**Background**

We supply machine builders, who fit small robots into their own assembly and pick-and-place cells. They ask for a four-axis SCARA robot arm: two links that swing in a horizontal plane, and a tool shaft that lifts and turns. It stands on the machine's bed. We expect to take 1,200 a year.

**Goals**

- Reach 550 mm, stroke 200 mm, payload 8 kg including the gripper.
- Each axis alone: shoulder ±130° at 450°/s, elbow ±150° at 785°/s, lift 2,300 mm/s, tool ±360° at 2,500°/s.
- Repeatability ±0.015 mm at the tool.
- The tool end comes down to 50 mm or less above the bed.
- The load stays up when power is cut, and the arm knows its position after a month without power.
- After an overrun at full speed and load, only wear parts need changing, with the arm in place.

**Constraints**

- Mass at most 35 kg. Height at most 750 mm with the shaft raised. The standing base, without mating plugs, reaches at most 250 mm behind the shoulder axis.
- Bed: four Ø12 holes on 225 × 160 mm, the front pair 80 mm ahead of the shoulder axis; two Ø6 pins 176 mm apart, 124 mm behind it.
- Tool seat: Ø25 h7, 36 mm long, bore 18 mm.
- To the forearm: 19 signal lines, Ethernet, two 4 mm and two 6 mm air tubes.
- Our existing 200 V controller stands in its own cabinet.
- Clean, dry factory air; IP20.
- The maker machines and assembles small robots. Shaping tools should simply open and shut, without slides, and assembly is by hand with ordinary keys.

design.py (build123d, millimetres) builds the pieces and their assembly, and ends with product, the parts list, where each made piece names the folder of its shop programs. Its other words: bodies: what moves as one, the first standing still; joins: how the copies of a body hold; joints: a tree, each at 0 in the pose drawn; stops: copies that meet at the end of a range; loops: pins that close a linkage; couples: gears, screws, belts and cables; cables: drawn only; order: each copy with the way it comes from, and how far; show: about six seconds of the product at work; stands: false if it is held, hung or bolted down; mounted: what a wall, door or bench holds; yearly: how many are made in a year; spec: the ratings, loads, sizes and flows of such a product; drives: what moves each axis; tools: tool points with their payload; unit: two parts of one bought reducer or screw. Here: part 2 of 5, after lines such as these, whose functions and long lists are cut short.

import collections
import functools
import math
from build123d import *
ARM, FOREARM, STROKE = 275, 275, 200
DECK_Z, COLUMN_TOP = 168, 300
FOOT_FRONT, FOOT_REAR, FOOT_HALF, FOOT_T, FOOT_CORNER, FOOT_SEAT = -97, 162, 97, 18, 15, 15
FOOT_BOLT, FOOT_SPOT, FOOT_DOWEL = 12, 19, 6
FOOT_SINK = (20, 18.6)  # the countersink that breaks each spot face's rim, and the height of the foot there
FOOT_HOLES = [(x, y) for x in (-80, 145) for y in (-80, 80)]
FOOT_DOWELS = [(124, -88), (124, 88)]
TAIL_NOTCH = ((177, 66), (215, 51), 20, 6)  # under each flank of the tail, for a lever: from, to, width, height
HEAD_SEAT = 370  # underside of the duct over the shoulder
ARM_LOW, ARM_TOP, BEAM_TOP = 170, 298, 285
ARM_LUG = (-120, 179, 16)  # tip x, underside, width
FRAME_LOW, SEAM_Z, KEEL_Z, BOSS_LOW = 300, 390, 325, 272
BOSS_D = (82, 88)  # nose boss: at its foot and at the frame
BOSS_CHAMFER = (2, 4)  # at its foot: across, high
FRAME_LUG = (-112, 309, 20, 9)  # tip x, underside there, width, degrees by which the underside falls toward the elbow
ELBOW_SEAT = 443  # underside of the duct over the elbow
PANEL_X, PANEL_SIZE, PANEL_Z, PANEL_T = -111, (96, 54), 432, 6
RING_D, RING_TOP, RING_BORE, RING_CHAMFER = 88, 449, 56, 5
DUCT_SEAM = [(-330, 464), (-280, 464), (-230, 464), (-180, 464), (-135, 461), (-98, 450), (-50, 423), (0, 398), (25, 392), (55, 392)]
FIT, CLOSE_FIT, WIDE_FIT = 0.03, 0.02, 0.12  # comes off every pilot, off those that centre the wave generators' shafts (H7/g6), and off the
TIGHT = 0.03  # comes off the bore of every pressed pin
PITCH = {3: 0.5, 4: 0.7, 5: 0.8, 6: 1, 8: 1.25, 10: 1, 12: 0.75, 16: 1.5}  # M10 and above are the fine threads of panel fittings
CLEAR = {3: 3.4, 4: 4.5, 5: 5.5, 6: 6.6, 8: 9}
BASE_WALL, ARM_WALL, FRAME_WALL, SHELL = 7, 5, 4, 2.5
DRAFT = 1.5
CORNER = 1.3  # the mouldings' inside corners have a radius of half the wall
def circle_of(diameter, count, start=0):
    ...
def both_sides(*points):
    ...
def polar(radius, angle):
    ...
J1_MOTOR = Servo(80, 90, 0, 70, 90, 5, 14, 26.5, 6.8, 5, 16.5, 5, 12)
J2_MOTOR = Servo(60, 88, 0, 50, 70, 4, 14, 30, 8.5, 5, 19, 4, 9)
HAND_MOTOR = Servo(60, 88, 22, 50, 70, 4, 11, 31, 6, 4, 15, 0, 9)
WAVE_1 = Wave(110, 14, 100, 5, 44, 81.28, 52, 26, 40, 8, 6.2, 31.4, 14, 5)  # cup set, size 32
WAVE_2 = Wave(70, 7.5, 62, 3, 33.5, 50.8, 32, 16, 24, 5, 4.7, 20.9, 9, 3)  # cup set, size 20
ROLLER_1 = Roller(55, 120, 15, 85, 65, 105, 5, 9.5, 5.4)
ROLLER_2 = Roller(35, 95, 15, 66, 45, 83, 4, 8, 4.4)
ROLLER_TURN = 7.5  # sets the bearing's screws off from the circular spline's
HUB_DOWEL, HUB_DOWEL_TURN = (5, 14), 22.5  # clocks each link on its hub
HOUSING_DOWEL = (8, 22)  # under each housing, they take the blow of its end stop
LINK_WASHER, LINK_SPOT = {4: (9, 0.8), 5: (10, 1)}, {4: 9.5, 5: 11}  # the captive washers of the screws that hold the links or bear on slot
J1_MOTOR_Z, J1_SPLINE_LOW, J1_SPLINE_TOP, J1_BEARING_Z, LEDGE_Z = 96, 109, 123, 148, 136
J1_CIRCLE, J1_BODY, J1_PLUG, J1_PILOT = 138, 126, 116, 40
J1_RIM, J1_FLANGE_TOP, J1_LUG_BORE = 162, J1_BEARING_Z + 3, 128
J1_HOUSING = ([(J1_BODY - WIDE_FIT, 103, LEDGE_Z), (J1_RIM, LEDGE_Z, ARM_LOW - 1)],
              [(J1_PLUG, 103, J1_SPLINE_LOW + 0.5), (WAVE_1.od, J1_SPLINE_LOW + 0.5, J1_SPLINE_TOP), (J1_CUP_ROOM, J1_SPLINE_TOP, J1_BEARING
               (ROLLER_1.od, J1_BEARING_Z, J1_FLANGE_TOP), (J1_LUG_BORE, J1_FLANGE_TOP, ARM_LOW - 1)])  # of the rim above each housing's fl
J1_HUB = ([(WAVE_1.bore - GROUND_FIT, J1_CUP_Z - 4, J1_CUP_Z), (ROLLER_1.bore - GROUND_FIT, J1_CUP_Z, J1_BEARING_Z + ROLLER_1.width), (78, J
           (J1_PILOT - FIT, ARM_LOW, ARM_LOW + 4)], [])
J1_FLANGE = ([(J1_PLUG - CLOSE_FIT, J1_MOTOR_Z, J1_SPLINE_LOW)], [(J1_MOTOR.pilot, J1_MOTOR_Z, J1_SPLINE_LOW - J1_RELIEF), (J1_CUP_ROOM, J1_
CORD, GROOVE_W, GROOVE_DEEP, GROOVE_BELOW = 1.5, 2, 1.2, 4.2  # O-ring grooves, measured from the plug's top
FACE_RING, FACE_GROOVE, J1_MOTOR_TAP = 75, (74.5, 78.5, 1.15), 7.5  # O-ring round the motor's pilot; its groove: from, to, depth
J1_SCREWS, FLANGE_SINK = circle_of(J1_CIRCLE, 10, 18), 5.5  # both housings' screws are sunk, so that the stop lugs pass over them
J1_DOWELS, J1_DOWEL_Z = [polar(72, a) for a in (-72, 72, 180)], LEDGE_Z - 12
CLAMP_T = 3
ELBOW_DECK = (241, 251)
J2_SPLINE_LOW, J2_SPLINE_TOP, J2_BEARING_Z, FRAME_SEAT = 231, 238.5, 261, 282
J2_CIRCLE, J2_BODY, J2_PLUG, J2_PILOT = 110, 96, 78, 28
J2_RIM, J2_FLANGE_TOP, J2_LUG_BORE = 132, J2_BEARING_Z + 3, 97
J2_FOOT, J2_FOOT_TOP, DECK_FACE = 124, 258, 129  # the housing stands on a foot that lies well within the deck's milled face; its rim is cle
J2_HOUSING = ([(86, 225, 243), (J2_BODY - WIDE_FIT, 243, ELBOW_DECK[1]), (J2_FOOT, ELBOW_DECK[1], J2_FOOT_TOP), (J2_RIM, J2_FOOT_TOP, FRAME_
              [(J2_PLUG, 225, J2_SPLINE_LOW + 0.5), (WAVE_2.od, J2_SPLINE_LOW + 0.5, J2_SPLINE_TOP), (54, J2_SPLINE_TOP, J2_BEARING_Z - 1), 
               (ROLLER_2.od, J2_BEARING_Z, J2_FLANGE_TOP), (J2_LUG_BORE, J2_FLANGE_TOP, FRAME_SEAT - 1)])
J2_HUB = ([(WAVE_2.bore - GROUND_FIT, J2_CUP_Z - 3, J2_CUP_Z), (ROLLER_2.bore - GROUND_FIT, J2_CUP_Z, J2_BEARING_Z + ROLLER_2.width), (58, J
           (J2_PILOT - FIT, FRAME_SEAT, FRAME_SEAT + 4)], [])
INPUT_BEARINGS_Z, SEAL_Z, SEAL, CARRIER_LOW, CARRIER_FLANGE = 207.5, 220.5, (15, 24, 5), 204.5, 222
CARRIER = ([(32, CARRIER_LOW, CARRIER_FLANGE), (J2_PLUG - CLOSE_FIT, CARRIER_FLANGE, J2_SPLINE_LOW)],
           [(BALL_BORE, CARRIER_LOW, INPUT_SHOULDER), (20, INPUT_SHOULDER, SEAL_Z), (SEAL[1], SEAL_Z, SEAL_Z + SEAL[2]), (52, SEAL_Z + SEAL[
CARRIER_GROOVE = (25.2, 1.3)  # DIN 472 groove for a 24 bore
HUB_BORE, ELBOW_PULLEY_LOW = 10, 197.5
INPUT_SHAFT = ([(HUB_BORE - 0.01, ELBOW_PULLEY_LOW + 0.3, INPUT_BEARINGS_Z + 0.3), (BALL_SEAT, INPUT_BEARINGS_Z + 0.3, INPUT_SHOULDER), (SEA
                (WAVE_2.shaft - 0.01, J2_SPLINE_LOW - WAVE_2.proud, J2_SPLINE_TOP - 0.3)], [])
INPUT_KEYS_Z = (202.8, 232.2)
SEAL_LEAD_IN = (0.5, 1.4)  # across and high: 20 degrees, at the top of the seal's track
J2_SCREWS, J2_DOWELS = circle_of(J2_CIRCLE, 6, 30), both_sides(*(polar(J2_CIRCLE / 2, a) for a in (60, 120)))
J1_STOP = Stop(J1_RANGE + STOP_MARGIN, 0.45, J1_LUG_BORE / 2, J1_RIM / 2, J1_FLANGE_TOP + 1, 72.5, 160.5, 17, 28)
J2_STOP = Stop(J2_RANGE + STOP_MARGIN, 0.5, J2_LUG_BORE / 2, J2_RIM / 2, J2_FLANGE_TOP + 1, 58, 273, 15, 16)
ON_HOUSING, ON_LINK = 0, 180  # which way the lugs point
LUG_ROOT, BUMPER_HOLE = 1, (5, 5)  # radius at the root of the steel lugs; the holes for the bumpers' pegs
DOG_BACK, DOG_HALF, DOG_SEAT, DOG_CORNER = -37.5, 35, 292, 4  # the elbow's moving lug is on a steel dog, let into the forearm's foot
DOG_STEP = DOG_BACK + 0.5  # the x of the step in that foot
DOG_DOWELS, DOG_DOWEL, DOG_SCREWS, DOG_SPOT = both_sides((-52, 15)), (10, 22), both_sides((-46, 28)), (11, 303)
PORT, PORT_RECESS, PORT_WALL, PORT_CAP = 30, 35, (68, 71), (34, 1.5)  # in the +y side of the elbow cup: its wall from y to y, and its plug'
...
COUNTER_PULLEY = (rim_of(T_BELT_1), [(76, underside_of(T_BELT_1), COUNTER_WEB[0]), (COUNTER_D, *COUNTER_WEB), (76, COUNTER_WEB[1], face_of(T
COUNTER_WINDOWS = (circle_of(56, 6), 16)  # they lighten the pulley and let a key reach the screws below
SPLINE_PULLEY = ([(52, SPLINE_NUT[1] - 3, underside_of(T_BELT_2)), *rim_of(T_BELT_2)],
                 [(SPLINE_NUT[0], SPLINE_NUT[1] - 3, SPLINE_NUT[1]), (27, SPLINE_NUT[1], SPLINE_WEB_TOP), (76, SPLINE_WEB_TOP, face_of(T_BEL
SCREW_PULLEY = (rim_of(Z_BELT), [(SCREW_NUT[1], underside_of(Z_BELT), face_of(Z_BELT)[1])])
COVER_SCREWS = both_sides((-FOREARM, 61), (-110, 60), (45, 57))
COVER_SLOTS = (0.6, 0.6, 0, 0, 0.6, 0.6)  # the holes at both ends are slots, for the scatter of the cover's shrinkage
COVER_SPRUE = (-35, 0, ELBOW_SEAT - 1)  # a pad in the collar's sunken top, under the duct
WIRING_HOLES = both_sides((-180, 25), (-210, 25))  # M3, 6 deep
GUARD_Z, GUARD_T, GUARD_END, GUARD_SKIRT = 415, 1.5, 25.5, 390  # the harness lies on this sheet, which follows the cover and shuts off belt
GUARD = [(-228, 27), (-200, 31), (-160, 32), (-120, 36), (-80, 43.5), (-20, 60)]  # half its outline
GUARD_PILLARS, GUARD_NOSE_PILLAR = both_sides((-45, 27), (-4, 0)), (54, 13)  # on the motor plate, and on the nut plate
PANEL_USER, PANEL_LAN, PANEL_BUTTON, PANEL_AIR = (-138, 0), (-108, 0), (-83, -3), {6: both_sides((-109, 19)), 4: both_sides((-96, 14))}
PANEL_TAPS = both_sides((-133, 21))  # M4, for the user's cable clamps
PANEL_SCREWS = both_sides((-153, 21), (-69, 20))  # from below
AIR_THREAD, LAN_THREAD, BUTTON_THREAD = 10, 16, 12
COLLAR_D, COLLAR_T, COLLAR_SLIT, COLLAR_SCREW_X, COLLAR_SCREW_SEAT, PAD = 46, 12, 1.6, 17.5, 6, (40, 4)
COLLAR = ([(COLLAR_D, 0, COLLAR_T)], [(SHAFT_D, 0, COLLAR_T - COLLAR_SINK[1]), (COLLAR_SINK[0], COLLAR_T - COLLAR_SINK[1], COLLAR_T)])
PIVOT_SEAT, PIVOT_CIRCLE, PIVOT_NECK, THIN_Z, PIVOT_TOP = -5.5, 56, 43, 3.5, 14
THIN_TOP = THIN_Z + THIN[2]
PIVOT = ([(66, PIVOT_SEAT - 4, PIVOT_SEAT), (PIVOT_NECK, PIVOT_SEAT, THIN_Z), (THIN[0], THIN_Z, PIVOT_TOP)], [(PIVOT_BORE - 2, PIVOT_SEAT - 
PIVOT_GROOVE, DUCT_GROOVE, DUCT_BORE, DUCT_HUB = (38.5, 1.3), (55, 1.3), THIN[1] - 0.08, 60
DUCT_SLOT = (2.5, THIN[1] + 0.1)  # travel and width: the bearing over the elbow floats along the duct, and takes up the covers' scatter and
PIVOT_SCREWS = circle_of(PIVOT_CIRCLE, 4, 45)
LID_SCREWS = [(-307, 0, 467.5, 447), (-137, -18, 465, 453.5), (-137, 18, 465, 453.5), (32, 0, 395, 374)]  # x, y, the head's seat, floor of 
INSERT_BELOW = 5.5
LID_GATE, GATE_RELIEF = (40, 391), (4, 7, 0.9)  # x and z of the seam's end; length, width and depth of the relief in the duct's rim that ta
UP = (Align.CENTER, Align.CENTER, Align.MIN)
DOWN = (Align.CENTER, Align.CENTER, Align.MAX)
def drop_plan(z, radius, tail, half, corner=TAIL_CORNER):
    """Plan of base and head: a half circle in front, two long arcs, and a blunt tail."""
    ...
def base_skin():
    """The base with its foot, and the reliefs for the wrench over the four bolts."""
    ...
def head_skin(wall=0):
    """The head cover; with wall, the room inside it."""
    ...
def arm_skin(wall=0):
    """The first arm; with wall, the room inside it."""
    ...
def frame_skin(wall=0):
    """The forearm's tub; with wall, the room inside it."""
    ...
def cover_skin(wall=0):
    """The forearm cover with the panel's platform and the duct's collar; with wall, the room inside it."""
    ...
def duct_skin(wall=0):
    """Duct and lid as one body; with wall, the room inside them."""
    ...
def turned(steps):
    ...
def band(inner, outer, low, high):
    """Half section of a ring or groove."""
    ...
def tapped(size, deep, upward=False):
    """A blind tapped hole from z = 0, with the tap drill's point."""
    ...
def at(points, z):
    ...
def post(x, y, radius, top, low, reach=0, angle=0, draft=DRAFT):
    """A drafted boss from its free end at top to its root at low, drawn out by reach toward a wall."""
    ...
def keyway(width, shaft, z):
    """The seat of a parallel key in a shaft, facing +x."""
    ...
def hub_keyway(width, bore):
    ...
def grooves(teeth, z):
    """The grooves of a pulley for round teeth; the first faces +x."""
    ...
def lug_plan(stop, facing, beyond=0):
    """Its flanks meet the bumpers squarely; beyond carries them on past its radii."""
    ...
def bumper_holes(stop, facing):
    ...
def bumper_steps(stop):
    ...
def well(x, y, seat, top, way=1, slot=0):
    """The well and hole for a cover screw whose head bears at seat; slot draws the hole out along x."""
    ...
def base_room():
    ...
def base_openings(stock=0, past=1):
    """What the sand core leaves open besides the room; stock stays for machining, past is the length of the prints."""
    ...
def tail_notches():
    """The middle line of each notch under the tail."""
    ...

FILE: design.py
def make_base():
    with BuildPart() as base:
        add(base_skin())
        add(base_room(), mode=Mode.SUBTRACT)
        add(base_openings(), mode=Mode.SUBTRACT)
        extrude(drop_plan(0, *BOTTOM_RECESS, corner=11), amount=BOTTOM_Z, mode=Mode.SUBTRACT)
        with BuildSketch():
            for start, end in tail_notches():
                SlotCenterPoint((Vector(start) + Vector(end)) / 2, end, TAIL_NOTCH[2])
        extrude(amount=TAIL_NOTCH[3], mode=Mode.SUBTRACT)
        with BuildSketch(Plane.YZ.offset(REAR_X)):
            with Locations((0, REAR_Z)):
                RectangleRounded(REAR_PLATE[0] + 1, REAR_PLATE[1] + 1, REAR_PLATE[2])
        extrude(amount=10, mode=Mode.SUBTRACT)
        with Locations(*at(FOOT_HOLES, FOOT_SEAT)):  # for M10 bolts
            Cylinder(FOOT_BOLT / 2, FOOT_SEAT, align=DOWN, mode=Mode.SUBTRACT)
            Cylinder(FOOT_SPOT / 2, 6, align=UP, mode=Mode.SUBTRACT)
        with Locations(*at(FOOT_HOLES, FOOT_SINK[1] + 0.5)):
            Cone(FOOT_BOLT / 2 - 0.5, FOOT_SINK[0] / 2 + 0.5, (FOOT_SINK[0] - FOOT_BOLT) / 2 + 1, align=DOWN, mode=Mode.SUBTRACT)
        with Locations(*at(FOOT_DOWELS, 0)):  # 6 H7
            Cylinder(FOOT_DOWEL / 2, FOOT_T + 3, align=UP, mode=Mode.SUBTRACT)
        with Locations(*at(BOTTOM_SCREWS, 0)):
            Cylinder(2, FLOOR_T + 1, align=UP, mode=Mode.SUBTRACT)
        with Locations(*at(J1_SCREWS, LEDGE_Z)):
            Cylinder(2.5, LEDGE_T + 1, align=DOWN, mode=Mode.SUBTRACT)
        with Locations(*at(J1_DOWELS, LEDGE_Z)):
            Cylinder(HOUSING_DOWEL[0] / 2 + 0.01, LEDGE_T + 1, align=DOWN, mode=Mode.SUBTRACT)
        with Locations(*at(HATCH_SCREWS, HATCH_PAD[2])):
            Cylinder(1.5, DECK_Z - HATCH_PAD[2], align=UP, mode=Mode.SUBTRACT)
        with Locations(*at(HEAD_BOLTS, COLUMN_TOP)):
            add(tapped(6, 12), mode=Mode.SUBTRACT)
        with Locations(*at(HEAD_DOWELS, COLUMN_TOP)):
            Hole((DOWEL[0] - TIGHT) / 2, DOWEL[1] / 2 + 1)
        with BuildSketch(Plane.YZ.offset(REAR_FRAME_X - 1)):
            with Locations(*REAR_SCREWS):
                Circle(2)
        extrude(amount=15, mode=Mode.SUBTRACT)
    return base.part


def bottom_outline(z=0):
    return drop_plan(z, *(size - 0.6 for size in BOTTOM_RECESS), corner=11)


def make_bottom_plate():
    with BuildPart() as plate:
        extrude(bottom_outline(), amount=BOTTOM_T)
        with Locations(*BOTTOM_SCREWS):
            Hole(CLEAR[4] / 2)
    return plate.part


def socket_screws(socket, centre):
    return [(centre[0] + a * socket[2] / 2, centre[1] + b * socket[2] / 2) for a in (-1, 1) for b in (-1, 1)]


def make_rear_plate():
    """Its x is the base's y, its y the height."""
    with BuildPart() as plate:
        with BuildSketch():
            with Locations((0, REAR_Z)):
                RectangleRounded(*REAR_PLATE)
        extrude(amount=REAR_T)
        for points, size in ((REAR_SCREWS, CLEAR[4]), (TRAY_SCREWS, CLEAR[3]), ([REAR_MAIN], MAIN_SOCKET[1] + 0.6), ([REAR_USER], USER_SOCKET[1] + 0.6), ([REAR_LAN], LAN_THREAD + 0.4),
                             (REAR_AIR[4] + REAR_AIR[6], AIR_THREAD + 0.4), (socket_screws(MAIN_SOCKET, REAR_MAIN) + socket_screws(USER_SOCKET, REAR_USER), 3)):
            with Locations(*points):
                Hole(size / 2)
    return plate.part


TRAY_POSTS = [(BOARD_X + x, y) for x, y in BOARD_HOLES]


def make_tray():
    length, width, t = TRAY
    with BuildPart() as tray:
        with BuildSketch(Plane.XZ) as section:
            Polygon((REAR_X - length, TRAY_Z), (REAR_X, TRAY_Z), (REAR_X, TRAY_LIP), (REAR_X - t, TRAY_LIP), (REAR_X - t, TRAY_Z + t), (REAR_X - length, TRAY_Z + t), align=None)
            fillet(section.vertices().sort_by_distance((REAR_X - t, TRAY_Z + t))[0], TRAY_BEND)
            fillet(section.vertices().sort_by_distance((REAR_X, TRAY_Z))[0], TRAY_BEND + t)
        extrude(amount=width / 2, both=True)
        for points, size in ((TRAY_POSTS, CLINCH[3]), (EARTHS, CLINCH[4]), ([CLIP_AT], 4)):
            with Locations(*at(points, TRAY_Z + t)):
                Hole(size / 2, t)
        with Locations(*(Plane.YZ.offset(REAR_X) * Pos(p) for p in TRAY_SCREWS)):
            Hole(1.5, t)
    return tray.part


def bare_board(size, holes):
    with BuildPart() as board:
        Box(*size, align=UP)
        with Locations(*holes):
            Hole(1.6)
    return board.part


def make_junction_board():
    return bare_board(BOARD, BOARD_HOLES)


def make_battery_board():
    return bare_board(BATTERY_BOARD, BATTERY_BOARD_HOLES)


ON_WEB = Plane((HATCH_BACK - HATCH_T, 0, 0), x_dir=(0, -1, 0), z_dir=(-1, 0, 0)).location


def hatch_plan():
    """The hatch's top, as far as its bend."""
    with BuildSketch() as plan:
        with Locations((HATCH_EAR[0], 0)):
            Rectangle(HATCH_BACK - HATCH_BEND - HATCH_T - HATCH_EAR[0], 2 * HATCH_EAR[1], align=(Align.MIN, Align.CENTER))
        fillet(plan.vertices(), 2)
        Circle(HATCH_FRONT, mode=Mode.SUBTRACT)
        with Locations(*HATCH_SCREWS):
            Circle(CLEAR[3] / 2, mode=Mode.SUBTRACT)
    return plan.sketch


def make_hatch():
    outer, top = HATCH_BEND + HATCH_T, HATCH_SEAT + HATCH_T
    with BuildPart() as hatch:
        with BuildSketch(Plane.XY.offset(HATCH_SEAT)):
            add(hatch_plan())
        extrude(amount=HATCH_T)
        with BuildSketch(Plane.XZ):
            with BuildLine():
                RadiusArc((HATCH_BACK - outer, top), (HATCH_BACK, top - outer), outer)
                Polyline((HATCH_BACK, top - outer), (HATCH_BACK, HATCH_LOW), (HATCH_BACK - HATCH_T, HATCH_LOW), (HATCH_BACK - HATCH_T, top - outer))
                RadiusArc((HATCH_BACK - outer, HATCH_SEAT), (HATCH_BACK - HATCH_T, top - outer), HATCH_BEND)
                Line((HATCH_BACK - outer, HATCH_SEAT), (HATCH_BACK - outer, top))
            make_face()
        extrude(amount=HATCH_HALF, both=True)
        for points, size in ((BATTERY_SCREWS, 3), (BATTERY_POSTS, CLINCH[3])):
            with Locations(*(ON_WEB * Pos(point) for point in points)):
                Hole(size / 2, HATCH_T)
    return hatch.part


# ======== Reducers: both are built the same way

def spline_screws(wave):
    """The circular spline's screws: the eight that hold it, and the four that also hold the plug below."""
    holes = circle_of(wave.circle, 12)
    return [p for k, p in enumerate(holes) if k % 3], holes[::3]


SPLINE_TAP, BEARING_TAP, CUP_TAP = {5: 13, 3: 10}, {5: 12, 4: 11}, {8: 12.5, 5: 10}  # thread depths by size


def beside_lug(stop, flange_top):
    """What the mill takes off a housing's rim."""
    with BuildPart() as waste:
        with BuildSketch(Plane.XY.offset(flange_top)):
            Circle(2 * stop.outer)
            add(lug_plan(stop, ON_HOUSING, 3), mode=Mode.SUBTRACT)
        extrude(amount=2 * stop.bumper)
        fillet(waste.faces().sort_by(Axis.Z)[0].inner_wires()[0].edges(), LUG_ROOT)
    return waste.part


def reducer_housing(steps, wave, roller, bearing_z, flange_top, screws, dowels, stop):
    with BuildPart() as housing:
        revolve(turned(steps), axis=Axis.Z)
        add(beside_lug(stop, flange_top), mode=Mode.SUBTRACT)
        with Locations(*at(circle_of(wave.circle, 12), steps[1][1][2])):
            add(tapped(wave.screw, SPLINE_TAP[wave.screw], upward=True), mode=Mode.SUBTRACT)
        with Locations(*at(circle_of(roller.outer_circle, 8, ROLLER_TURN), bearing_z)):
            add(tapped(roller.screw, BEARING_TAP[roller.screw]), mode=Mode.SUBTRACT)
        with Locations(*at(screws, flange_top)):
            CounterBoreHole(CLEAR[5] / 2, HEAD_POCKET[5][0] / 2, FLANGE_SINK, 20)
        with Locations(*at(dowels, flange_top)):
            Hole((HOUSING_DOWEL[0] - TIGHT) / 2, 20)
    return housing.part


def hub_dowel(roller):
    return polar(roller.inner_circle / 2, HUB_DOWEL_TURN)


def output_hub(steps, wave, roller):
    with BuildPart() as hub:
        revolve(turned(steps), axis=Axis.Z)
        with Locations(*at(circle_of(wave.boss_circle, 8, 22.5), steps[0][1][1])):
            add(tapped(wave.boss_screw, CUP_TAP[wave.boss_screw], upward=True), mode=Mode.SUBTRACT)
        with PolarLocations(roller.inner_circle / 2, 8):
            Hole(CLEAR[roller.screw] / 2, 400)
        with Locations(hub_dowel(roller)):
            Hole((HUB_DOWEL[0] - TIGHT) / 2, 400)
    return hub.part


def clamp_ring(wave):
    with BuildPart() as ring:
        Cylinder(wave.boss / 2, CLAMP_T, align=UP)
        Hole(wave.bore / 2)
        with PolarLocations(wave.boss_circle / 2, 8):
            Hole(CLEAR[wave.boss_screw] / 2)
    return ring.part


def make_j1_housing():
    with BuildPart() as housing:
        add(reducer_housing(J1_HOUSING, WAVE_1, ROLLER_1, J1_BEARING_Z, J1_FLANGE_TOP, J1_SCREWS, J1_DOWELS, J1_STOP))
        add(bumper_holes(J1_STOP, ON_HOUSING), mode=Mode.SUBTRACT)
    return housing.part


def make_j2_housing():
    return reducer_housing(J2_HOUSING, WAVE_2, ROLLER_2, J2_BEARING_Z, J2_FLANGE_TOP, J2_SCREWS, J2_DOWELS, J2_STOP)


def dog_plan():
    with BuildSketch() as plan:
        Circle(J2_STOP.outer)
        with Locations((DOG_BACK, 0)):
            Rectangle(J2_STOP.outer, 2 * DOG_HALF, align=(Align.MAX, Align.CENTER), mode=Mode.INTERSECT)
        fillet(plan.vertices(), DOG_CORNER)
    return plan.sketch


def dog_lug_plan():
    with BuildSketch() as plan:
        add(lug_plan(J2_STOP, ON_LINK))
        fillet(plan.vertices().group_by(Axis.X)[-1], LUG_ROOT)
    return plan.sketch


def make_stop_dog():
    with BuildPart() as dog:
        with BuildSketch(Plane.XY.offset(FRAME_SEAT)):
            add(dog_plan())
        extrude(amount=DOG_SEAT - FRAME_SEAT)
        with BuildSketch(Plane.XY.offset(FRAME_SEAT)):
            add(dog_lug_plan())
        extrude(amount=J2_STOP.low - FRAME_SEAT)
        underside = dog.faces().filter_by(Plane.XY).sort_by(Axis.Z)[1]
        fillet(underside.edges().filter_by_position(Axis.Y, -DOG_HALF / 2, DOG_HALF / 2).filter_by_position(Axis.X, -J2_STOP.outer, DOG_BACK - 1), LUG_ROOT)
        add(bumper_holes(J2_STOP, ON_LINK), mode=Mode.SUBTRACT)
        for points, size in ((DOG_DOWELS, DOG_DOWEL[0] - TIGHT), (DOG_SCREWS, 6)):
            with Locations(*at(points, DOG_SEAT)):
                Hole(size / 2, DOG_SEAT - FRAME_SEAT)
    return dog.part


@functools.cache
def make_bumper():
    with BuildPart() as bumper:
        revolve(turned(bumper_steps(J2_STOP)), axis=Axis.Z)
    return bumper.part


@functools.cache
def make_shoulder_bumper():
    with BuildPart() as bumper:
        revolve(turned(bumper_steps(J1_STOP)), axis=Axis.Z)
    return bumper.part


def make_j1_hub():
    return output_hub(J1_HUB, WAVE_1, ROLLER_1)


def make_j2_hub():
    return output_hub(J2_HUB, WAVE_2, ROLLER_2)


def make_j1_clamp_ring():
    return clamp_ring(WAVE_1)


def make_j2_clamp_ring():
    return clamp_ring(WAVE_2)


HEAD_POCKET, SEALED_POCKET = {5: (10, 5.5), 3: (6, 3.5)}, (8, 4.5)  # room for a socket head, and for an M3 one with its seal


def make_j1_motor_flange():
    short, long = spline_screws(WAVE_1)
    wide, deep = HEAD_POCKET[5]
    with BuildPart() as flange:
        revolve(turned(J1_FLANGE), axis=Axis.Z)
        revolve(band(J1_PLUG - 2 * GROOVE_DEEP, J1_PLUG, J1_SPLINE_LOW - GROOVE_BELOW, J1_SPLINE_LOW - GROOVE_BELOW + GROOVE_W), axis=Axis.Z, mode=Mode.SUBTRACT)
        with Locations(*at(short, J1_SPLINE_LOW)):
            Hole(wide / 2, deep)
        with Locations(*at(long, J1_SPLINE_LOW)):
            Hole(CLEAR[5] / 2, 20)
        revolve(band(*FACE_GROOVE[:2], J1_MOTOR_Z, J1_MOTOR_Z + FACE_GROOVE[2]), axis=Axis.Z, mode=Mode.SUBTRACT)
        with Locations(*at(circle_of(J1_MOTOR.circle, 4, 45), J1_MOTOR_Z)):
            add(tapped(J1_MOTOR.screw, J1_MOTOR_TAP, upward=True), mode=Mode.SUBTRACT)
    return flange.part


def make_input_carrier():
    short, long = spline_screws(WAVE_2)
    wide, deep = HEAD_POCKET[3]
    with BuildPart() as carrier:
        revolve(turned(CARRIER), axis=Axis.Z)
        revolve(band(J2_PLUG - 2 * GROOVE_DEEP, J2_PLUG, J2_SPLINE_LOW - GROOVE_BELOW, J2_SPLINE_LOW - GROOVE_BELOW + GROOVE_W), axis=Axis.Z, mode=Mode.SUBTRACT)
        revolve(band(20, CARRIER_GROOVE[0], INPUT_BEARINGS_Z - CARRIER_GROOVE[1], INPUT_BEARINGS_Z), axis=Axis.Z, mode=Mode.SUBTRACT)
        with Locations(*at(short, J2_SPLINE_LOW)):
            Hole(wide / 2, deep)
        with Locations(*at(long, CARRIER_FLANGE)):
            Hole(SEALED_POCKET[0] / 2, SEALED_POCKET[1])
        with Locations(*at(long, J2_SPLINE_LOW)):
            Hole(CLEAR[3] / 2, 20)
    return carrier.part


END_TAP = 9  # depth of the threads in the shafts' ends


def seal_lead_in():
    """Foot and top of the cone on which the seal's lip runs onto its track, as radius and z."""
    (across, high), (track, _, top) = SEAL_LEAD_IN, INPUT_SHAFT[0][2]
    return (track / 2, top - high), (track / 2 - across, top)


def make_input_shaft():
    steps, (foot, top) = INPUT_SHAFT[0], seal_lead_in()
    with BuildPart() as shaft:
        revolve(turned(INPUT_SHAFT), axis=Axis.Z)
        revolve(half_section(foot, (foot[0] + 1, top[1]), top), axis=Axis.Z, mode=Mode.SUBTRACT)
        add(keyway(3, HUB_BORE, INPUT_KEYS_Z[0]), mode=Mode.SUBTRACT)
        add(keyway(3, WAVE_2.shaft, INPUT_KEYS_Z[1]), mode=Mode.SUBTRACT)
        with Locations((0, 0, steps[0][1])):
            add(tapped(3, END_TAP, upward=True), mode=Mode.SUBTRACT)
        with Locations((0, 0, steps[-1][2])):
            add(tapped(3, END_TAP), mode=Mode.SUBTRACT)
    return shaft.part


def make_elbow_pulley():
    low, high = face_of(J2_BELT)
    with BuildPart() as pulley:
        revolve(turned(ELBOW_PULLEY), axis=Axis.Z)
        revolve(band(INNER_RING_SEAT, ELBOW_PULLEY[1][1][0], ELBOW_PULLEY_FLOOR, INPUT_BEARINGS_Z), axis=Axis.Z, mode=Mode.SUBTRACT)
        extrude(grooves(J2_BELT.second, low), amount=high - low, mode=Mode.SUBTRACT)
        extrude(hub_keyway(3, HUB_BORE), amount=high, mode=Mode.SUBTRACT)
    return pulley.part


def make_idler_plate():
    wide, long, t = IDLER_PLATE
    with BuildPart() as plate:
        with BuildSketch():
            with Locations((0, IDLER_PLATE_Y)):
                RectangleRounded(wide, long, 4)
            with Locations(*((0, y) for _, y in IDLER_SCREWS)):
                SlotCenterToCenter(IDLER_ADJUST, CLEAR[4], rotation=90, mode=Mode.SUBTRACT)
        extrude(amount=t)
        with Locations((0, IDLER_Y)):
            Hole(2.5)
    return plate.part


# ======== Head

def head_blank(stock=0):
    """The head as cast, with stock on the faces that are machined."""
    outer, inner = HEAD_CUP
    with BuildPart() as head:
        low, high = COLUMN_TOP - stock, HEAD_TOP + stock
        loft([drop_plan(z, *(size - (z - COLUMN_TOP) * 0.1 for size in HEAD_PLATE), corner=6) for z in (low, high)])
        add(post(0, 0, outer - (COLUMN_TOP - HEAD_CUP_LOW + stock) * math.tan(math.radians(DRAFT)), HEAD_CUP_LOW - stock, COLUMN_TOP + 1))
        add(post(0, 0, inner - (HEAD_TOP - J2_MOTOR_Z - stock) * math.tan(math.radians(DRAFT)), J2_MOTOR_Z + stock, high + 1), mode=Mode.SUBTRACT)
        with BuildSketch(Plane.XY.offset(COLUMN_TOP - 3)):
            with Locations((CABLE_WAY[0], 0)):
                RectangleRounded(*CABLE_WAY[1:])
        extrude(amount=20, taper=-3, mode=Mode.SUBTRACT)
    return head.part


def make_head():
    with BuildPart() as head:
        add(head_blank())
        Hole(J2_MOTOR.pilot / 2, 400)
        for points, size in ((circle_of(J2_MOTOR.circle, 4, 45), J2_MOTOR.screw), (HEAD_BOLTS, CLEAR[6]), (HEAD_DOWELS, DOWEL[0] + 0.02), (HEAD_COVER_SCREWS, 3), ([EYE_AT], 4)):
            with Locations(*points):
                Hole(size / 2, 400)
    return head.part


def pivot_cuts(seat):
    """The sunken top of a collar, with the holes for a pivot and its screws."""
    with BuildPart() as cuts:
        add(post(0, 0, 37, seat - 3, seat + 2, draft=5))
        fillet(cuts.edges().group_by(Axis.Z)[0], CORNER)
        add(post(0, 0, PIVOT_NECK / 2 + 0.15, seat - 8, seat, draft=1))
        for x, y in PIVOT_SCREWS:
            add(post(x, y, CLEAR[3] / 2, seat - 8, seat, draft=1))
    return cuts.part


@functools.cache
def head_cover_outside():
    with BuildPart() as outside:
        add(head_skin())
        add([post(x, y, WELL, HEAD_TOP + SHELL, HEAD_SEAT, draft=1) for x, y in HEAD_COVER_SCREWS], mode=Mode.SUBTRACT)
        fillet(outside.edges(Select.NEW), WELL_LIP)
    return outside.part


@functools.cache
def head_cover_room():
    with BuildPart() as room:
        add(head_skin(SHELL))
        add([post(x, y, WELL + 1.8, HEAD_TOP, 365, 14, math.degrees(math.atan2(y, min(x, 0))), draft=1) for x, y in HEAD_COVER_SCREWS], mode=Mode.SUBTRACT)
    return room.part


def head_cover_cuts():
    return [pivot_cuts(HEAD_SEAT), *(post(x, y, CLEAR[3] / 2, HEAD_TOP - 1, HEAD_TOP + SHELL + 1, draft=1) for x, y in HEAD_COVER_SCREWS)]


def make_head_cover():
    with BuildPart() as cover:
        add(head_cover_outside())
        add(head_cover_room(), mode=Mode.SUBTRACT)
        add(head_cover_cuts(), mode=Mode.SUBTRACT)
    return cover.part


# ======== First arm

def belt_hatch(gap=0, half=100):
    """All that lies below the seam of the belt cover."""
    with BuildPart() as below:
        with BuildSketch(Plane.XZ):
            Polygon(*[(x + gap / 2, z + gap) for x, z in BELT_SEAM[::-1]], (BELT_SEAM[0][0], 150), (BELT_SEAM[-1][0], 150), align=None)
        extrude(amount=half, both=True)
    return below.part


ON_PORT = Plane((-ARM, 0, J2_STOP.z), x_dir=(1, 0, 0), z_dir=(0, 1, 0)).location


@functools.cache
def arm_outside():
    tip, low, wide = ARM_LUG
    with BuildPart() as arm:
        add(arm_skin())
        for y, less in ((-wide / 2, 0.4), (0, 0), (wide / 2, 0.4)):  # rib under the root of the beam
            with BuildSketch(Plane.XZ.offset(y)):
                Polygon((tip + less, low + less), (-84, low + less), (-84, 191), (tip + less, 191), align=None)
        loft(ruled=True)
        add(ON_PORT * post(0, 0, PORT_RECESS / 2, PORT_WALL[1], PORT_WALL[1] + 10, draft=5), mode=Mode.SUBTRACT)
    return arm.part


@functools.cache
def arm_room():
    with BuildPart() as room:
        add(arm_skin(ARM_WALL))
        with Locations((0, 0, ARM_FLOOR)):
            Box(300, 300, 20, align=DOWN, mode=Mode.SUBTRACT)
        with Locations((0, 0, ARM_RIM)):
            Box(800, 300, 20, align=UP, mode=Mode.SUBTRACT)
        with Locations((-ARM, 0, ELBOW_DECK[0])):  # deck for the elbow reducer
            Cylinder(76, ELBOW_DECK[1] - ELBOW_DECK[0], align=UP, mode=Mode.SUBTRACT)
        with Locations((IDLER_X, IDLER_PAD_Y, IDLER_PAD)):
            Box(*IDLER_PAD_SIZE, align=UP, mode=Mode.SUBTRACT)
        add([post(x, y, 5.5, z + 13 + 8 * (y == 0), z - 8, 16, math.copysign(90, y) if y else 180, draft=0.5) for x, y, z in BELT_COVER_SCREWS], mode=Mode.SUBTRACT)
        with Locations(*at(both_sides((BELT_SEAM[1][0] - 3, 44)), BELT_SEAM[1][1] - 4)):  # ribs in the corners of the belt hatch
            Box(26, 18, 10.5, align=UP, mode=Mode.SUBTRACT)
        add([post(x, y, 7.5, STOP_SEAT - STOP_THREAD, BEAM_TOP, draft=22) for x, y in STOP_HOLES], mode=Mode.SUBTRACT)
        add(ON_PORT * post(0, 0, PORT_RECESS / 2 + 2, PORT_WALL[0] + 0.2, PORT_WALL[1]), mode=Mode.SUBTRACT)
    return room.part


def arm_openings(stock=0, past=1):
    """What the sand core leaves open besides the room; stock stays for machining, past is the length of the prints."""
    with BuildPart() as ways:
        for x, size, low, high in ((0, SHOULDER_MOUTH, ARM_RIM - 1, ARM_TOP + past), (-ARM, ELBOW_MOUTH, ARM_RIM - 1, ARM_TOP + past),
                                   (-ARM, J2_BODY - 2 * stock, IDLER_PAD, ELBOW_DECK[1] + 3), (0, J1_PILOT - 2 * stock, ARM_LOW - past, ARM_FLOOR + 3)):
            with Locations((x, 0, low)):
                Cylinder(size / 2, high - low, align=UP)
        with Locations(ON_PORT * Pos(0, 0, J2_FOOT / 2)):
            Cylinder(PORT / 2, PORT_WALL[1] - J2_FOOT / 2 + past, align=UP)
    return ways.part

def make_arm():
    with BuildPart() as arm:
        add(arm_outside())
        add(arm_room(), mode=Mode.SUBTRACT)
        add(arm_openings(), mode=Mode.SUBTRACT)
        add(belt_hatch(SEAM_GAP), mode=Mode.SUBTRACT)
        with Locations(*at(circle_of(ROLLER_1.inner_circle, 8), ARM_FLOOR)):
            CounterBoreHole(CLEAR[5] / 2, LINK_SPOT[5] / 2, ARM_FLOOR - ARM_SCREW_SEAT, 12)
        with Locations((*hub_dowel(ROLLER_1), ARM_FLOOR)):
            Hole(HUB_DOWEL[0] / 2 + 0.01, 12)
        with BuildSketch(Plane.XY.offset(J1_STOP.low)):
            add(lug_plan(J1_STOP, ON_LINK))
        extrude(amount=ARM_LOW - J1_STOP.low)
        with Locations((-ARM, 0, ELBOW_DECK[0])):
            with Locations(*J2_SCREWS):
                Cylinder(2.5, 11, align=UP, mode=Mode.SUBTRACT)
            with Locations(*J2_DOWELS):
                Cylinder(HOUSING_DOWEL[0] / 2 + 0.01, 11, align=UP, mode=Mode.SUBTRACT)
        with Locations(*at(IDLER_SCREWS, IDLER_PAD)):
            Cylinder(2, 14, align=UP, mode=Mode.SUBTRACT)
        with Locations(*BELT_COVER_SCREWS):
            Cylinder(6, 10, align=DOWN, mode=Mode.SUBTRACT)
            add(tapped(3, 7, upward=True), mode=Mode.SUBTRACT)
        with Locations(*at(STOP_HOLES, STOP_SEAT)):
            Cylinder(STOP_SPOT / 2, 10, align=UP, mode=Mode.SUBTRACT)
            Cylinder(4, STOP_THREAD + 1, align=DOWN, mode=Mode.SUBTRACT)
    return arm.part


def belt_cover_bosses():
    return [post(x, y, WELL + 1.7, z, z - 4, draft=2) for x, y, z in BELT_COVER_SCREWS]


@functools.cache
def belt_cover_room():
    with BuildPart() as room:
        add(arm_skin(SHELL))
        add([post(x, y, WELL + 1.7, z, z - 26, 14, math.copysign(90, y) if y else 180, draft=2) for x, y, z in BELT_COVER_SCREWS], mode=Mode.SUBTRACT)
    return room.part


def belt_cover_cuts():
    return [well(x, y, z - SHELL, 180, way=-1) for x, y, z in BELT_COVER_SCREWS]


def sprue_pad():
    x, y, z = SPRUE_PAD
    return post(x, y, 3.5, z, z + 2, draft=30)


def make_belt_cover():
    with BuildPart() as cover:
        add(arm_skin())
        add(belt_hatch(), mode=Mode.INTERSECT)
        add(sprue_pad())
        add(belt_cover_room(), mode=Mode.SUBTRACT)
        add(belt_cover_bosses())
        add(belt_cover_cuts(), mode=Mode.SUBTRACT)
    return cover.part


# ======== Forearm

def frame_dip(stock):
    """The foot that dips into the first arm's cup, with the step for the stop dog."""
    low = FRAME_SEAT - stock
    with BuildPart() as dip:
        add(post(0, 0, DIP_R - (FRAME_LOW - low) * math.tan(math.radians(2)), low, FRAME_LOW + 2, draft=2))
        with BuildSketch(Plane.XY.offset(low)):
            with Locations((DOG_STEP - stock, 0)):
                Rectangle(DIP_R, 3 * DIP_R, align=(Align.MAX, Align.CENTER))
        extrude(amount=DOG_SEAT - FRAME_SEAT, taper=2 if stock else 0, mode=Mode.SUBTRACT)
    return dip.part


@functools.cache
def frame_outside(stock=0):
    tip, low, wide, fall = FRAME_LUG
    across, high = BOSS_CHAMFER
    with BuildPart() as frame:
        add(frame_skin())
        with BuildSketch(Plane.XZ):  # nose boss, with its blend into the underside
            with BuildLine():
                Polyline((BOSS_D[1] / 2, KEEL_Z - 4), (BOSS_D[0] / 2, BOSS_LOW + high), (BOSS_D[0] / 2 - across * (1 + stock / high), BOSS_LOW - stock), (0, BOSS_LOW - stock), (0, KEEL_Z + 9),
                         (BOSS_D[1] / 2 + 7, KEEL_Z + 9))
                RadiusArc((BOSS_D[1] / 2, KEEL_Z - 4), (BOSS_D[1] / 2 + 7, KEEL_Z + 9), 18)
            make_face()
        with Locations((-FOREARM, 0)):
            add(revolve(axis=Axis.Z, mode=Mode.PRIVATE))
        add(frame_dip(stock))
        with BuildPart():  # rib under the root of the beam
            with BuildSketch(Plane.XY.offset(FRAME_LOW)) as lug:
                Polygon((tip, -wide / 2), (-66, -wide / 2 + 3), (-66, wide / 2 - 3), (tip, wide / 2), align=None)
                fillet(lug.vertices().group_by(Axis.X)[0], 4)
            extrude(amount=KEEL_Z - FRAME_LOW, taper=-3)
            split(bisect_by=Plane(Pos(tip, 0, low) * Rot(0, fall, 0)))
        add([post(x, y, 5, KEEL_Z, KEEL_Z + 3, draft=35) for x, y in WIRING_HOLES])
    return frame.part


@functools.cache
def frame_room():
    with BuildPart() as room:
        add(frame_skin(FRAME_WALL))
        with BuildPart():
            add(post(0, 0, DIP_R - 5, DIP_FLOOR, FRAME_LOW + 8, draft=2))
            split(bisect_by=Plane(Pos(DIP_BENCH, 0, DIP_FLOOR) * Rot(0, 88, 0)))
        add(post(-FOREARM, 0, NUT_RING / 2 + 5, SPLINE_SEAT_TOP, KEEL_Z + 12, draft=5))
        add(post(FRAME_LUG[0] + 10, 0, 4, FRAME_LUG[1] + 5, KEEL_Z + 8, 14, draft=5))  # it cores out the rib
        posts = [(x, y, 4, SEAM_Z + 6, 12, math.degrees(math.atan2(y, max(x, 0)))) for x, y in COVER_SCREWS]
        posts += [(x - FOREARM, y, 4.5, NUT_PLATE_Z, 14, math.degrees(math.atan2(y, min(x, 0)))) for x, y in NUT_POSTS]
        posts += [(x - FOREARM, y, 5.5, NUT_PLATE_Z, 14 * (x < 0), 180) for x, y in NUT_DOWELS]
        posts += [(x, y, 4.5, MOTOR_PLATE_Z, 20, math.degrees(math.atan2(y, x))) for x, y in MOTOR_POSTS]
        posts += [(x, y, 4, MOTOR_PLATE_Z, 14, math.copysign(90, y)) for x, y in WALL_POSTS]
        posts += [(COUNTER_X + x, y, 5.5, COUNTER_Z, 0, 0) for x, y in COUNTER_POSTS]
        posts += [(x, y, 4.5, KEEL_Z + 11, 0, 0) for x, y in WIRING_HOLES]
        add([post(x, y, radius, top, FRAME_SEAT, reach, angle, draft=1) for x, y, radius, top, reach, angle in posts], mode=Mode.SUBTRACT)
    return room.part


def make_forearm_frame():
    with BuildPart() as frame:
        add(frame_outside())
        add(frame_room(), mode=Mode.SUBTRACT)
        with Locations((0, 0, DIP_FLOOR)):
            Hole(J2_PILOT / 2, 12)
            with PolarLocations(ROLLER_2.inner_circle / 2, 8):
                CounterBoreHole(CLEAR[4] / 2, LINK_SPOT[4] / 2, DIP_FLOOR - DIP_SCREW_SEAT, 12)
            with Locations(hub_dowel(ROLLER_2)):
                Hole(HUB_DOWEL[0] / 2 + 0.01, 12)
        with Locations(*at(DOG_SCREWS, FRAME_LOW + FRAME_WALL)):
            CounterBoreHole(CLEAR[6] / 2, DOG_SPOT[0] / 2, FRAME_LOW + FRAME_WALL - DOG_SPOT[1], 14)
        with Locations(*at(DOG_DOWELS, FRAME_LOW + FRAME_WALL)):
            Hole(DOG_DOWEL[0] / 2 + 0.01, 14)
        with Locations(*((x - FOREARM, y, NUT_PLATE_Z) for x, y in NUT_DOWELS)):
            Hole((HUB_DOWEL[0] - TIGHT) / 2, HUB_DOWEL[1] / 2)
        with Locations((-FOREARM, 0, BOSS_LOW)):
            Cylinder(NUT_RING / 2, SPLINE_SEAT_TOP - BOSS_LOW + 1, align=UP, mode=Mode.SUBTRACT)
            Cylinder(NUT_FLANGE[0] / 2 + 0.25, NUT_FLANGE[1], align=UP, mode=Mode.SUBTRACT)
            with Locations(*at(NUT_SCREWS, NUT_FLANGE[1])):
                add(tapped(4, 10, upward=True), mode=Mode.SUBTRACT)
        with Locations(*at(COVER_SCREWS, SEAM_Z)):
            add(tapped(3, 7), mode=Mode.SUBTRACT)
        with Locations(*at(WIRING_HOLES, KEEL_Z)):
            add(tapped(3, 6, upward=True), mode=Mode.SUBTRACT)
        with Locations(*((x - FOREARM, y, NUT_PLATE_Z) for x, y in NUT_POSTS), *at(MOTOR_POSTS + WALL_POSTS, MOTOR_PLATE_Z), *((COUNTER_X + x, y, COUNTER_Z) for x, y in COUNTER_POSTS)):
            add(tapped(4, 12), mode=Mode.SUBTRACT)
    return frame.part


HAND_MOTORS, HAND_MOTOR_TURNS = [(Z_MOTOR_X, MOTOR_Y), (T_MOTOR_X, -MOTOR_Y)], (0, T_MOTOR_TURN)
HAND_MOTOR_SCREWS = [(x + u, y + v) for (x, y), turn in zip(HAND_MOTORS, HAND_MOTOR_TURNS) for u, v in circle_of(HAND_MOTOR.circle, 4, 45 + turn)]


def make_motor_plate():
    with BuildPart() as plate:
        with BuildSketch() as outline:
            Polygon(*[(x, -y) for x, y in MOTOR_PLATE], *MOTOR_PLATE[::-1], align=None)
            fillet(outline.vertices(), 4)
            with Locations(*HAND_MOTORS):
                SlotCenterToCenter(ADJUST, HAND_MOTOR.pilot + 0.4, mode=Mode.SUBTRACT)
            with Locations(*HAND_MOTOR_SCREWS):
                SlotCenterToCenter(ADJUST, CLEAR[4], mode=Mode.SUBTRACT)
            with Locations(*MOTOR_POSTS, *WALL_POSTS):
                Circle(CLEAR[4] / 2, mode=Mode.SUBTRACT)
            with Locations(*COVER_SCREWS[2:4]):
                Circle(POST_NOTCH / 2, mode=Mode.SUBTRACT)
            with Locations((COUNTER_X, 0)):
                SlotCenterToCenter(ADJUST, COUNTER_NECK + 1, mode=Mode.SUBTRACT)
                with Locations(*COUNTER_POSTS):
                    Circle(KEY_HOLE / 2, mode=Mode.SUBTRACT)
        extrude(amount=MOTOR_PLATE_T)
        with Locations(MOTOR_EARTH):
            Hole(2)
        with Locations(*GUARD_PILLARS):
            Hole(1.5)
    return plate.part


GUARD_SCREWS = [*GUARD_PILLARS, (GUARD_NOSE_PILLAR[0] - FOREARM, GUARD_NOSE_PILLAR[1])]


def guard_plan(end):
    """The guard's outline and holes, as far as x = end."""
    half = [*GUARD, (end, GUARD[-1][1])]
    with BuildSketch() as plan:
        Polygon(*[(x, -y) for x, y in half], *half[::-1], align=None)
        fillet(plan.vertices().group_by(Axis.X)[0], 4)
        with Locations(*GUARD_SCREWS):
            Circle(CLEAR[3] / 2, mode=Mode.SUBTRACT)
    return plan.sketch


def make_belt_guard():
    top, bend = GUARD_Z + GUARD_T, GUARD_END - 2 * GUARD_T
    with BuildPart() as guard:
        with BuildSketch(Plane.XY.offset(GUARD_Z)):
            add(guard_plan(bend))
        extrude(amount=GUARD_T)
        with BuildSketch(Plane.XZ):  # the skirt between the motors' leads and their pulleys
            with BuildLine():
                RadiusArc((bend, top), (GUARD_END, top - 2 * GUARD_T), 2 * GUARD_T)
                Polyline((GUARD_END, top - 2 * GUARD_T), (GUARD_END, GUARD_SKIRT), (GUARD_END - GUARD_T, GUARD_SKIRT), (GUARD_END - GUARD_T, top - 2 * GUARD_T))
                RadiusArc((bend, GUARD_Z), (GUARD_END - GUARD_T, top - 2 * GUARD_T), GUARD_T)
                Line((bend, GUARD_Z), (bend, top))
            make_face()
        extrude(amount=GUARD[-1][1], both=True)
    return guard.part


def nut_plate_outline():
    with BuildSketch() as outline:
        Circle(NUT_PLATE[0])
        Rectangle(3 * NUT_PLATE[0], 2 * NUT_PLATE[1], mode=Mode.INTERSECT)
    return outline.sketch


def dowel_slot():
    with BuildSketch() as slot:
        with Locations(NUT_DOWELS[0]):
            SlotCenterToCenter(DOWEL_SLOT, HUB_DOWEL[0] + CLOSE_FIT)
    return slot.sketch


def make_nut_plate():
    with BuildPart() as plate:
        extrude(nut_plate_outline(), amount=NUT_PLATE[2])
        extrude(dowel_slot(), amount=NUT_PLATE[2], mode=Mode.SUBTRACT)
        for points, size in (([(0, 0)], NUT_RING), (NUT_DOWELS[1:], HUB_DOWEL[0] + 0.01), (NUT_POSTS, CLEAR[4]), (NUT_SCREWS, 4), ([*RING_SCREWS, GUARD_NOSE_PILLAR], 3)):
            with Locations(*points):
                Hole(size / 2)
    return plate.part


def make_counter_housing():
    with BuildPart() as housing:
        revolve(turned(COUNTER_HOUSING), axis=Axis.Z)
        with BuildSketch(Plane.XY.offset(COUNTER_Z)):
            with Locations(*COUNTER_POSTS):
                SlotCenterToCenter(ADJUST, CLEAR[4])
        extrude(amount=COUNTER_FLANGE_T, mode=Mode.SUBTRACT)
    return housing.part


def make_countershaft():
    with BuildPart() as shaft:
        revolve(turned(COUNTERSHAFT), axis=Axis.Z)
        add(keyway(4, COUNTER_D, T_BELT_2.z), mode=Mode.SUBTRACT)
        with Locations((0, 0, COUNTERSHAFT[0][0][1])):
            add(tapped(4, END_TAP, upward=True), mode=Mode.SUBTRACT)
        with Locations(*at(COUNTER_SCREWS, COUNTER_WEB[0])):
            Hole(2, 6)
    return shaft.part


def make_bearing_spacer():
    with BuildPart() as spacer:
        revolve(turned(COUNTER_SPACER), axis=Axis.Z)
    return spacer.part


def make_counter_pulley():
    low, high = face_of(T_BELT_1)
    with BuildPart() as pulley:
        revolve(turned(COUNTER_PULLEY), axis=Axis.Z)
        extrude(grooves(T_BELT_1.second, low), amount=high - low, mode=Mode.SUBTRACT)
        with Locations(*COUNTER_SCREWS):
            Hole(CLEAR[4] / 2, high)
        with Locations(*COUNTER_WINDOWS[0]):
            Hole(COUNTER_WINDOWS[1] / 2, high)
    return pulley.part


def make_spline_pulley():
    low, high = face_of(T_BELT_2)
    with BuildPart() as pulley:
        revolve(turned(SPLINE_PULLEY), axis=Axis.Z)
        extrude(grooves(T_BELT_2.second, low), amount=high - low, mode=Mode.SUBTRACT)
        with PolarLocations(SPLINE_CIRCLE / 2, 6):
            Hole(CLEAR[4] / 2, high)
    return pulley.part


def make_screw_pulley():
    low, high = face_of(Z_BELT)
    with BuildPart() as pulley:
        revolve(turned(SCREW_PULLEY), axis=Axis.Z)
        extrude(grooves(Z_BELT.second, low), amount=high - low, mode=Mode.SUBTRACT)
        with PolarLocations(SCREW_CIRCLE / 2, 6):
            Hole(CLEAR[3] / 2, high)
    return pulley.part


def make_pulley_flange():
    """The lift belt is long, so its large pulley has an upper flange too, which goes on after the belt."""
    with BuildPart() as flange:
        Cylinder(flange_diameter(Z_BELT.second) / 2, TOP_FLANGE_T, align=UP)
        Hole(SCREW_NUT[1] / 2 + 0.2)
        with PolarLocations(SCREW_CIRCLE / 2, 6):
            Hole(CLEAR[3] / 2)
    return flange.part


def collar_notch():
    """Room for the clamp screw's head, open outward."""
    with BuildSketch() as notch:
        with Locations((COLLAR_SCREW_X + 5, COLLAR_T / 2)):
            SlotCenterToCenter(10, 7.5)
    return notch.sketch


def make_stop_collar():
    across = Plane((COLLAR_SCREW_X, 0, COLLAR_T / 2), z_dir=(0, -1, 0))
    with BuildPart() as ring:
        revolve(turned(COLLAR), axis=Axis.Z)
        Box(COLLAR_D, COLLAR_SLIT, 3 * COLLAR_T, align=(Align.MIN, Align.CENTER, Align.CENTER), mode=Mode.SUBTRACT)
        with Locations(across):
            Cylinder(2, COLLAR_D, mode=Mode.SUBTRACT)
            Cylinder(CLEAR[4] / 2, COLLAR_D, align=UP, mode=Mode.SUBTRACT)
        with BuildSketch(Plane.XZ.offset(COLLAR_SCREW_SEAT)):
            add(collar_notch())
        extrude(amount=COLLAR_D / 2, mode=Mode.SUBTRACT)
    return ring.part


def ring_body(wall=0):
    """The dark ring round the shaft; with wall, the room inside it."""
    r = RING_D / 2
    with BuildPart() as body:
        with BuildSketch(Plane.XZ) as section:
            Polygon((0, SEAM_Z - wall), (r + 0.3 - wall, SEAM_Z - wall), (r - 1 - wall, RING_TOP - wall), (0, RING_TOP - wall), align=None)
            chamfer(section.vertices().sort_by_distance((r, RING_TOP))[0], RING_CHAMFER - 0.6 * wall)
        revolve(axis=Axis.Z)
        if wall:
            add(post(0, 0, RING_BORE / 2 + SHELL - 1.3, RING_SKIRT, RING_TOP, draft=3), mode=Mode.SUBTRACT)
            circles = body.edges().filter_by(GeomType.CIRCLE)
            fillet(circles.filter_by_position(Axis.Z, RING_SKIRT + 1, RING_TOP), CORNER)
            fillet(circles.filter_by_position(Axis.Z, RING_SKIRT - 1, RING_SKIRT + 1), CORNER + wall)
        else:
            wide, corner = RING_EAR
            for x, y in RING_SCREWS:
                with BuildSketch(Plane.XY.offset(SEAM_Z)):
                    with Locations(Location((x, y), math.degrees(math.atan2(y, x))) * Pos(-wide / 2, 0)):
                        RectangleRounded(2 * wide, wide, corner)
                extrude(amount=SHELL, taper=1)
    return body.part


def ring_notch():
    """Its flanks stand square to the wall."""
    left, right, top = RING_NOTCH
    with BuildPart() as notch:
        with BuildSketch(Plane.XY.offset(top)):
            Polygon(polar(20, left), polar(75, left), polar(75, right), polar(20, right), align=None)
        extrude(amount=SEAM_Z - 1 - top, taper=-SHUT_OFF)
        fillet(notch.edges().group_by(Axis.Z)[-1].sort_by(SortBy.LENGTH)[1:3], CORNER)
    return notch.part


def ring_cuts():
    with BuildPart() as bore:
        add(post(0, 0, RING_BORE / 2 - 0.8, RING_SKIRT + SHELL, RING_TOP + 1, draft=3))
        fillet(bore.edges().group_by(Axis.Z)[0], CORNER)
        add(post(0, 0, RING_GUARD / 2, RING_SKIRT - 1, RING_TOP, draft=3))
    return [bore.part, *(post(x, y, CLEAR[3] / 2, SEAM_Z, SEAM_Z + 4, draft=2) for x, y in RING_SCREWS)]


def make_shaft_ring():
    with BuildPart() as ring:
        add(ring_body())
        add([ring_body(SHELL), ring_notch()], mode=Mode.SUBTRACT)
        add(ring_cuts(), mode=Mode.SUBTRACT)
    return ring.part


@functools.cache
def forearm_cover_room():
    with BuildPart() as room:
        add(cover_skin(SHELL))
        add([post(x, y, WELL + 1.5, SEAM_Z - 3, 435, 14, math.degrees(math.atan2(y, max(x, 0))), draft=1) for x, y in COVER_SCREWS], mode=Mode.SUBTRACT)
    return room.part


def forearm_cover_cuts():
    with BuildPart() as window:
        with BuildSketch(Plane.XY.offset(PANEL_Z - SHELL - 1)) as outline:
            with Locations((PANEL_X, 0)):
                RectangleRounded(PANEL_SIZE[0] - 7, PANEL_SIZE[1] - 4, 4)
            for x, y in PANEL_SCREWS:  # corner tabs
                with Locations((x + math.copysign(5, x - PANEL_X), y + math.copysign(5, y))):
                    RectangleRounded(19, 19, 4, mode=Mode.SUBTRACT)
            with Locations(*PANEL_SCREWS):
                Circle(CLEAR[3] / 2)
        extrude(amount=SHELL + 2)
    x, y, z = COVER_SPRUE
    with BuildPart() as sunken:
        add(pivot_cuts(ELBOW_SEAT))
        add(post(x, y, 3, z, z - 3, 3, 180, draft=10), mode=Mode.SUBTRACT)
    return [window.part, sunken.part, post(-FOREARM, 0, RING_D / 2 + 0.3, 400, 440, draft=0.7), *(well(x, y, SEAM_Z + SHELL + 0.5, 440, slot=slot) for (x, y), slot in zip(COVER_SCREWS, COVER_SLOTS))]


def make_forearm_cover():
    with BuildPart() as cover:
        add(cover_skin())
        add(forearm_cover_room(), mode=Mode.SUBTRACT)
        add(forearm_cover_cuts(), mode=Mode.SUBTRACT)
    return cover.part


PANEL_HOLES = [([PANEL_USER], USER_SOCKET[1] + 0.6), ([PANEL_LAN], LAN_THREAD), ([PANEL_BUTTON], BUTTON_THREAD), (PANEL_AIR[4] + PANEL_AIR[6], AIR_THREAD), (PANEL_TAPS, 4),
               (socket_screws(USER_SOCKET, PANEL_USER) + PANEL_SCREWS, 3)]


def panel_outline():
    with BuildSketch() as outline:
        with Locations((PANEL_X, 0)):
            RectangleRounded(*PANEL_SIZE, 7)
    return outline.sketch


def make_user_panel():
    with BuildPart() as panel:
        extrude(panel_outline(), amount=PANEL_T)
        for points, size in PANEL_HOLES:
            with Locations(*points):
                Hole(size / 2)
    return panel.part


# ======== Duct

DUCT_ENDS = [(0, HEAD_SEAT), (-ARM, ELBOW_SEAT)]


def below_seam(far=330, half=70):
    with BuildPart() as side:
        with BuildSketch(Plane.XZ):
            with BuildLine():
                Spline(*DUCT_SEAM)
                Polyline(DUCT_SEAM[-1], (DUCT_SEAM[-1][0], far), (DUCT_SEAM[0][0], far), DUCT_SEAM[0])
            make_face()
        extrude(amount=half, both=True)
    return side.part


def lid_boss(x, y, seat, way):
    return post(x, y, WELL + 1.5, seat - 3.5 - way * 4, seat + way * 28, 10, math.degrees(math.atan2(y, 0 if y else x + ARM / 2)), draft=1)


@functools.cache
def duct_room(lid):
    with BuildPart() as room:
        add(duct_skin(SHELL))
        for x, z in () if lid else DUCT_ENDS:  # hubs for the bearings
            add(post(x, 0, DUCT_HUB / 2, z + THIN_TOP + SHELL, z, draft=1), mode=Mode.SUBTRACT)
            fillet(room.edges(Select.NEW), CORNER)
        for x, y, seat, _ in LID_SCREWS:
            add(lid_boss(x, y, seat, 1 if lid else -1), mode=Mode.SUBTRACT)
    return room.part


def duct_seats(stock=0):
    """The bearings' pockets, open downward, and the holes above them; with stock, as moulded."""
    with BuildPart() as seats:
        for x, z in DUCT_ENDS:
            add(post(x, 0, DUCT_BORE / 2 - stock, z + THIN_TOP, z - 1, draft=0.6 if stock else 0))
            add(post(x, 0, 24, z + THIN_TOP + SHELL + 1, z, draft=1))
    return seats.part


def duct_slot():
    with BuildSketch() as slot:
        with Locations((-ARM, 0)):
            SlotCenterToCenter(*DUCT_SLOT)
    return slot.sketch


def insert_holes():
    """Plain where the insert grips, and cored out with draft below."""
    with BuildPart() as holes:
        for x, y, seat, floor in LID_SCREWS:
            add(post(x, y, 1.7, floor, seat, draft=0.6))
            with Locations((x, y, seat)):
                Cylinder(2, INSERT_BELOW + 4.5, align=DOWN)
    return holes.solids()


def gate_relief():
    (x, z), (length, wide, deep) = LID_GATE, GATE_RELIEF
    with BuildPart() as relief:
        with BuildSketch(Plane.XY.offset(z - deep)):
            with Locations((x, 0)):
                RectangleRounded(2 * length, wide, 1)
        extrude(amount=2 * deep + 1, taper=-SHUT_OFF)
    return relief.part


def make_duct():
    with BuildPart() as duct:
        add(duct_skin())
        add(below_seam(), mode=Mode.INTERSECT)
        add(duct_room(False), mode=Mode.SUBTRACT)
        add([duct_seats(), *insert_holes(), gate_relief()], mode=Mode.SUBTRACT)
        with BuildSketch(Plane.XY.offset(ELBOW_SEAT - 1)):
            add(duct_slot())
        extrude(amount=THIN_TOP + 1, mode=Mode.SUBTRACT)
        with Locations(*((x, 0, z + THIN_Z) for x, z in DUCT_ENDS)):  # grooves for the rings under the bearings
            Cylinder(DUCT_GROOVE[0] / 2, DUCT_GROOVE[1], align=DOWN, mode=Mode.SUBTRACT)
    return duct.part


def lid_cuts():
    return [well(x, y, seat, 495) for x, y, seat, _ in LID_SCREWS]


def make_duct_lid():
    with BuildPart() as lid:
        add(duct_skin())
        add(below_seam(), mode=Mode.SUBTRACT)
        add(duct_room(True), mode=Mode.SUBTRACT)
        add(lid_cuts(), mode=Mode.SUBTRACT)
    return lid.part


def make_duct_pivot():
    with BuildPart() as pivot:
        revolve(turned(PIVOT), axis=Axis.Z)
        revolve(band(PIVOT_GROOVE[0], 42, THIN_TOP, THIN_TOP + PIVOT_GROOVE[1]), axis=Axis.Z, mode=Mode.SUBTRACT)
        with Locations(*PIVOT_SCREWS):
            Hole(1.5)
    return pivot.part


# ======== Standard parts

CAP_HEADS = {3: (5.5, 2.5), 4: (7, 3), 5: (8.5, 4), 6: (10, 5), 8: (13, 6)}  # ISO 4762: head, key
BUTTON_HEADS = {3: (5.7, 1.65, 2), 4: (7.6, 2.2, 2.5)}  # ISO 7380: head, its height, key
BUTTON_FLANGES = {4: (9.4, 0.8)}  # ISO 7380-2: flange, its thickness
SUNK_HEAD = (6.72, 1.86, 2)  # ISO 10642 M3


def hexagon(across, z=0):
    with BuildSketch(Plane.XY.offset(z)) as shape:
        RegularPolygon(across / 2, 6, major_radius=False)
    return shape.sketch


def half_section(*corners):
    with BuildSketch(Plane.XZ) as section:
        Polygon(*corners, align=None)
    return section.sketch


def screw(size, length, head, key):
    """A socket screw; head is its outline from the shank outward and up."""
    tip = 0.75 * PITCH[size]
    with BuildPart() as body:
        revolve(half_section((0, -length), (size / 2 - tip, -length), (size / 2, tip - length), *head, (0, head[-1][1])), axis=Axis.Z)
        extrude(hexagon(key, head[-1][1]), amount=-0.45 * size, mode=Mode.SUBTRACT)
    return body.part


@functools.cache
def make_cap_screw(size, length):
    head, key = CAP_HEADS[size]
    return screw(size, length, [(size / 2, 0), (head / 2, 0), (head / 2, 0.9 * size), (head / 2 - 0.08 * size, size)], key)


@functools.cache
def make_link_screw(size, length):
    """A cap screw with a captive washer, which bears at z = 0."""
    wide, t = LINK_WASHER[size]
    with BuildPart() as body:
        with Locations((0, 0, t)):
            add(make_cap_screw(size, length))
        Cylinder(wide / 2, t, align=UP)
    return body.part


@functools.cache
def make_button_screw(size, length):
    head, high, key = BUTTON_HEADS[size]
    return screw(size, length, [(size / 2, 0), (head / 2, 0), (head / 2, 0.15 * high), (0.45 * head, 0.4 * high), (0.35 * head, 0.78 * high), (0.23 * head, high)], key)


@functools.cache
def make_flanged_screw(size, length):
    wide, t = BUTTON_FLANGES[size]
    with BuildPart() as body:
        add(make_button_screw(size, length))
        revolve(band(size, wide, 0, t), axis=Axis.Z)
    return body.part


@functools.cache
def make_sunk_screw(length):
    head, high, key = SUNK_HEAD
    return screw(3, length, [(1.5, -high), (head / 2, 0)], key)


@functools.cache
def make_set_screw(size, length):
    return screw(size, length, [(size / 2, 0)], size / 2)


@functools.cache
def make_ring(bore, outside, height):
    """Washers, spacers, standoffs and pads."""
    with BuildPart() as ring:
        revolve(band(bore, outside, 0, height), axis=Axis.Z)
    return ring.part
